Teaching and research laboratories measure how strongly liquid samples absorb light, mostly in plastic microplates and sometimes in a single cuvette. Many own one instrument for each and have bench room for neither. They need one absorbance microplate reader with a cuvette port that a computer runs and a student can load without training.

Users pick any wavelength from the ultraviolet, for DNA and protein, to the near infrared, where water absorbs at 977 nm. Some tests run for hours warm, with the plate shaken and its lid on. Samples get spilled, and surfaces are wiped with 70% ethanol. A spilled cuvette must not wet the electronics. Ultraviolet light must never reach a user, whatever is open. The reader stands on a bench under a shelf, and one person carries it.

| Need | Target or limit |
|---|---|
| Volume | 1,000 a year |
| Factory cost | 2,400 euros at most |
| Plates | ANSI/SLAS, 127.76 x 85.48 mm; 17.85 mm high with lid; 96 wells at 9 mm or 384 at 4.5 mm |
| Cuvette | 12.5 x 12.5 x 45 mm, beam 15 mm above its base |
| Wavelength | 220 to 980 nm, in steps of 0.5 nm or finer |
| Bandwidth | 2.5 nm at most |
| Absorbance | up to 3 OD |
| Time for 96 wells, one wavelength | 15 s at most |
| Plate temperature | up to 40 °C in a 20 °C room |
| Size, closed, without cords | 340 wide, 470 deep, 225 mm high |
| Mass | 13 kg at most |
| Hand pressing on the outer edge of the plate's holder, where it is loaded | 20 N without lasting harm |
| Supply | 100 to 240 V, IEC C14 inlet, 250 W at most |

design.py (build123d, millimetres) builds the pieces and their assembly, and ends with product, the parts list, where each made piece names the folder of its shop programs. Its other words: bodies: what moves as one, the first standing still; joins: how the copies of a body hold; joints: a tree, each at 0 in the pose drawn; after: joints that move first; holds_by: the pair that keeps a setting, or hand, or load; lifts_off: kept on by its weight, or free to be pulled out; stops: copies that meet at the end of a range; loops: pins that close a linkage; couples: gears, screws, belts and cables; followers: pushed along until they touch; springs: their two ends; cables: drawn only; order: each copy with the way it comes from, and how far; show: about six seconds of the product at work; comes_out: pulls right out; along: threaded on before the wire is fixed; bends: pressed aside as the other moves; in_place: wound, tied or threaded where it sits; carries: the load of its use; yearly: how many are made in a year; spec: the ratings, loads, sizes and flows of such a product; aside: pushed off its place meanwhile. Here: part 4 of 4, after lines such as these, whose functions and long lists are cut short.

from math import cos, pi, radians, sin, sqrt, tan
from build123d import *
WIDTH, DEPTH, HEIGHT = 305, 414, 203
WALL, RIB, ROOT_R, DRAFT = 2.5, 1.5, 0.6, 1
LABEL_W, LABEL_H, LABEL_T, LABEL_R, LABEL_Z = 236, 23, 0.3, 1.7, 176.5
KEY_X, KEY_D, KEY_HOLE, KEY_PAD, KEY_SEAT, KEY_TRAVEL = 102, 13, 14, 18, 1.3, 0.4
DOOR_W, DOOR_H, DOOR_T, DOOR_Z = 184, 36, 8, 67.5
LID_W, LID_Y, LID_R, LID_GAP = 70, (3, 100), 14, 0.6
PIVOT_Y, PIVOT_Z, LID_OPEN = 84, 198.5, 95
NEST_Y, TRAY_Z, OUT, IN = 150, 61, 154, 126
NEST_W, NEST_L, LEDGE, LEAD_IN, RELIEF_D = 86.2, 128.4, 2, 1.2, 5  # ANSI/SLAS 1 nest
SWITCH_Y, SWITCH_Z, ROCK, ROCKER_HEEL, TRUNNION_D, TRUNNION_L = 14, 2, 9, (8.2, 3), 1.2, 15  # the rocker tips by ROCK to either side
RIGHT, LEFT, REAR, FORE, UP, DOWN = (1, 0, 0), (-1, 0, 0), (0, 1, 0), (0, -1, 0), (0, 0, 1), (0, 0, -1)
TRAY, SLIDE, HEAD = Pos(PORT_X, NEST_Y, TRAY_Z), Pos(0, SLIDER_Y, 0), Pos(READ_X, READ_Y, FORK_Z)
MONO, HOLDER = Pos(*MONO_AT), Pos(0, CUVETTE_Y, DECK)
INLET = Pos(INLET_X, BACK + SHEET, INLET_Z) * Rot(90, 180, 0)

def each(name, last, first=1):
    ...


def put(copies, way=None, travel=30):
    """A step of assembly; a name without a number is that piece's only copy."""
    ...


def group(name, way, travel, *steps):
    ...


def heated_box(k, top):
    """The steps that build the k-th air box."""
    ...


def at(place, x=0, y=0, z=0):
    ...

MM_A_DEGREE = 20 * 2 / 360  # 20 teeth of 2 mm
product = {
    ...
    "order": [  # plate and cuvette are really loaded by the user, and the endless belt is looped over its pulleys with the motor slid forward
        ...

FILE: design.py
        {"group": "monochromator", "steps": [
            put("Monochromator housing"), put("Mirror", UP, 50), put("Slit", FORE, 40), put("Spring pin-2", UP, 60), put("@wheel", UP, 70),
            put(["Wheel motor-1", "Wheel motor shaft-1"], FORE), put("Wheel set screw", UP, 40), put(["Grating motor-1", "Grating motor rod-1"], FORE, 60), put("Anvil", REAR),
            put(each("Flange screw", 4), FORE, 40), put("Pivot washer", UP, 70), put("Pivot shim", UP, 70), {"put": ["@arm"], "path": [[0, 11, 0], [0, 0, 60]]},
            put("Wave washer", UP, 70), put("Shoulder screw", UP, 70), {"put": ["Arm spring-1"], "path": [[8, 0, 0], [0, 0, 50]]},
            put("Grating", UP, 50),  # mirror and grating are aimed in a jig while their glue sets, with the spring hooked
            put("Index sensor-2", FORE), put("Index sensor-3", LEFT), put("@tube", FORE), put("Tube set screw", RIGHT), put("Monochromator lid", UP), put(each("Monochromator screw", 4), UP)]},
        {"group": "port", "steps": [
            put("Cuvette holder"), put("Cuvette lens-1", LEFT), put(["Cuvette lens-2", "Drain barb-1"], RIGHT), put(each("Board spacer", 6, 5), RIGHT), put("Cuvette board", RIGHT),
            put(each("Detector screw", 6, 5), RIGHT), put("Cuvette spring", UP), put("Leaf screw", UP), put("Well gasket", UP)]},
        {"group": "top box", "steps": heated_box(3, DOWN)},
        *group("deck", UP, 190, put("Hood"), put([*each("Hood nut", 4), "Probe nut-1"], UP, 10), put([*each("Board standoff", 4), *each("Lamp standoff", 2), "Grommet-2"], DOWN),
               put(each("Panel stud", 4), RIGHT), put(each("Panel stud", 8, 5), LEFT), put("Side lining", RIGHT), put("Roof lining", DOWN, 110),
               put("@port", UP), put(each("Holder screw", 2), DOWN), put(each("Box spacer", 9, 7), DOWN), put("@top box", DOWN, 110), put(each("Box screw", 9, 7), UP, 15), put("Air probe", UP, 50),
               put("@monochromator", UP), put(each("Housing screw", 4), DOWN), put("Flash lamp", UP, 60), put(each("Lamp screw", 2), UP, 60)),
        put(each("Hood screw", 4), DOWN),  # the bundle's free ends are guided up through the slot by a hand in the hatch
        *group("supply", LEFT, 30, put("Power supply"), put("Supply plate", RIGHT), put(each("Supply screw", 4), RIGHT)), put(each("Panel nut", 4), LEFT),
        *group("hatch", RIGHT, 30, put("Hatch"), put("Hatch lining", LEFT)), put(each("Panel nut", 8, 5), RIGHT),
        put("Fibre bundle end", FORE, 40), put("Flange screw-5", FORE, 40), put("Cuvette ferrule", LEFT), put("Holder set screw", UP), put("Fibre gland-1", UP), put("Fibre gland-2", UP),
        put("Cuvette well", UP), put(each("Well screw", 2), UP, 40), put("Reed switch-2", RIGHT), put("Cuvette", UP, 60),
        *group("lid", UP, 30, put("Lid"), put("Magnet-2", DOWN)), put("Lid pin-1", LEFT), put("Lid pin-2", RIGHT),
        {"put": ["Control board-1"], "path": [[0, 0, 1], [0, -5, 0], [-12, 0, 0], [0, 0, 80]]}, put(each("Board screw", 4), UP),
        put(["Mains inlet-1", "Rocker-1", "Switch spring-1", "Switch plunger-1"], REAR, 40),
        put(["Fan-2", "Fan rotor-2"], UP, 70), put(each("Fan screw", 4, 3), REAR), put(each("Fan nut", 4, 3), FORE, 12),
        {"group": "flap", "steps": [put("Door"), put("Magnet-1", REAR), {"put": ["Door spring-1"], "path": [[-0.5, 0, 0], [0, 20, 0]]}]},
        *group("front", FORE, 40, put("Bezel"), put([*each("Insert", 4), "Reed switch-1"], REAR), put(["Key pad-1", "Eject key-1"], FORE), put("Label", FORE), put("@flap", FORE),
               put("Door pin-1", LEFT, 26), put("Door pin-2", RIGHT, 26), put(each("Hinge keeper", 2), REAR)),
        put(each("Bezel screw", 4), REAR), put("Reed switch-3", UP),
        *group("shell", REAR, DEPTH, put("Cover"), put("Magnet-3", DOWN)), put(each("Cover washer", 4), DOWN), put(each("Cover screw", 4), DOWN),
    ],
    "show": [
        {"move": {"switch": 2 * ROCK}, "seconds": 0.2}, {"move": {"key": KEY_TRAVEL}, "seconds": 0.3}, {"move": {"key": 0, "drive": OUT / MM_A_DEGREE, "lid": LID_OPEN}, "seconds": 1.8},
        {"move": {"wavelength": 15, "filter": 103}, "seconds": 0.8}, {"move": {"drive": 0, "lid": 0}, "seconds": 1.5},
        {"move": {"drive": -IN / MM_A_DEGREE, "shift": 90}, "seconds": 1.2, "steady": True}, {"move": {"drive": 0, "shift": 0}, "seconds": 0.6},
    ],
    "carries": [{"on": ["Carrier-1"], "newtons": 5}],
    "spec": {
        "size": [WIDTH, DEPTH, HEIGHT], "volts": 230, "watts": 125, "range_c": [15, 45], "wetted": ["Cuvette-1", "Microplate-1"], "meets": ["water", "ethanol"],
        "hot": {name: 62 for name in each("Foil heater", 3)},
        "mates": [["Carrier-1", "SBS nest"], ["Microplate-1", "SBS plate"], ["Microplate-1", "wells 96"], ["Read fork-1", "pitch 9"], ["Cuvette holder-1", "cuvette holder"], ["Cuvette-1", "cuvette"]],
        "work": [{"drive": "drive", "by": "motor", "out": "drawer", "travel": IN + OUT, "newtons": 10, "rated": 130},
                 {"drive": "wavelength", "by": "motor", "out": "grating", "travel": 43, "newtons": 50, "rated": 40}],

        "acts": [
            {"act": "switch on", "joint": "switch", "from": 0, "to": 2 * ROCK, "grip": "Rocker-1", "at": at(INLET, 7, SWITCH_Y, 6), "hold": "Chassis-1",
             "by": ["Switch spring-1", ["Switch plunger-1", "Mains inlet-1"]], "curve": [[0, 3.6], [5, 3.4], [9, 1.1], [11, 0.1], [13, -0.9], [18, -1.2]], "source": "worked"},
            {"act": "key press", "joint": "key", "from": 0, "to": KEY_TRAVEL, "grip": "Eject key-1", "at": [KEY_X, -0.4, LABEL_Z], "hold": "Chassis-1",
             "by": ["metal dome of the bought key"], "curve": [[0, 0], [0.2, 3], [0.35, 1.6], [0.4, 3]], "source": "usual for a membrane key"},
            {"act": "plate in nest", "joint": "plate", "from": 15, "to": 0, "grip": "Microplate-1", "at": at(TRAY, 0, -NEST_L / 2, 12), "hold": "Chassis-1",
             "by": [["Microplate-1", "Carrier-1"]], "curve": [[15, -0.65], [0, -0.65]], "source": "worked"},
            {"act": "lift plate out", "joint": "plate", "from": 0, "to": 15, "grip": "Microplate-1", "at": at(TRAY, 0, -NEST_L / 2, 12), "hold": "Chassis-1",
             "by": [["Microplate-1", "Carrier-1"]], "curve": [[0, 0.65], [15, 0.65]], "source": "worked"},
            {"act": "press lid's tail to tip it up", "joint": "lid", "from": 0, "to": 15, "grip": "Lid-1", "at": [0, LID_Y[1] - 8, HEIGHT], "hold": "Chassis-1",
             "by": [["Lid-1", "Lid pin-1"]], "curve": [[0, 0.85], [15, 0.8]], "source": "worked"},
            {"act": "raise lid", "joint": "lid", "from": 15, "to": LID_OPEN, "grip": "Lid-1", "at": [0, LID_Y[0] + 5, HEIGHT - WALL], "hold": "Chassis-1",
             "by": [["Lid-1", "Lid pin-1"]], "curve": [[15, 0.09], [45, 0.06], [85, 0], [95, -0.02]], "source": "worked"},
            {"act": "push cuvette in", "joint": "cuvette", "from": 35, "to": 0, "grip": "Cuvette-1", "at": at(HOLDER, z=57), "hold": "Chassis-1",
             "by": ["Cuvette spring-1", ["Cuvette-1", "Cuvette holder-1"]], "curve": [[35, 0], [21.5, 0], [20, 1.7], [18.5, 0.9], [0, 0.9]], "source": "worked"},
            {"act": "pull cuvette out", "joint": "cuvette", "from": 0, "to": 35, "grip": "Cuvette-1", "at": at(HOLDER, z=57), "hold": "Chassis-1",
             "by": ["Cuvette spring-1", ["Cuvette-1", "Cuvette holder-1"]], "curve": [[0, 1], [19, 1], [21.5, 0.06], [35, 0.06]], "source": "worked"},
            {"act": "close lid", "joint": "lid", "from": LID_OPEN, "to": 0, "grip": "Lid-1", "at": [0, LID_Y[0], HEIGHT - WALL], "hold": "Chassis-1",
             "by": [["Lid-1", "Lid pin-1"]], "curve": [[95, 0.02], [85, 0], [45, -0.06], [0, -0.09]], "source": "worked"},
            {"act": "fold door down by hand", "joint": "door", "from": 0, "to": 90, "grip": "Door-1", "at": [0, 2, DOOR_Z + DOOR_H / 2], "hold": "Chassis-1",
             "by": ["Door spring-1"], "curve": [[0, 0.1], [90, 0.24]], "source": "worked"},
        ],
    },
}
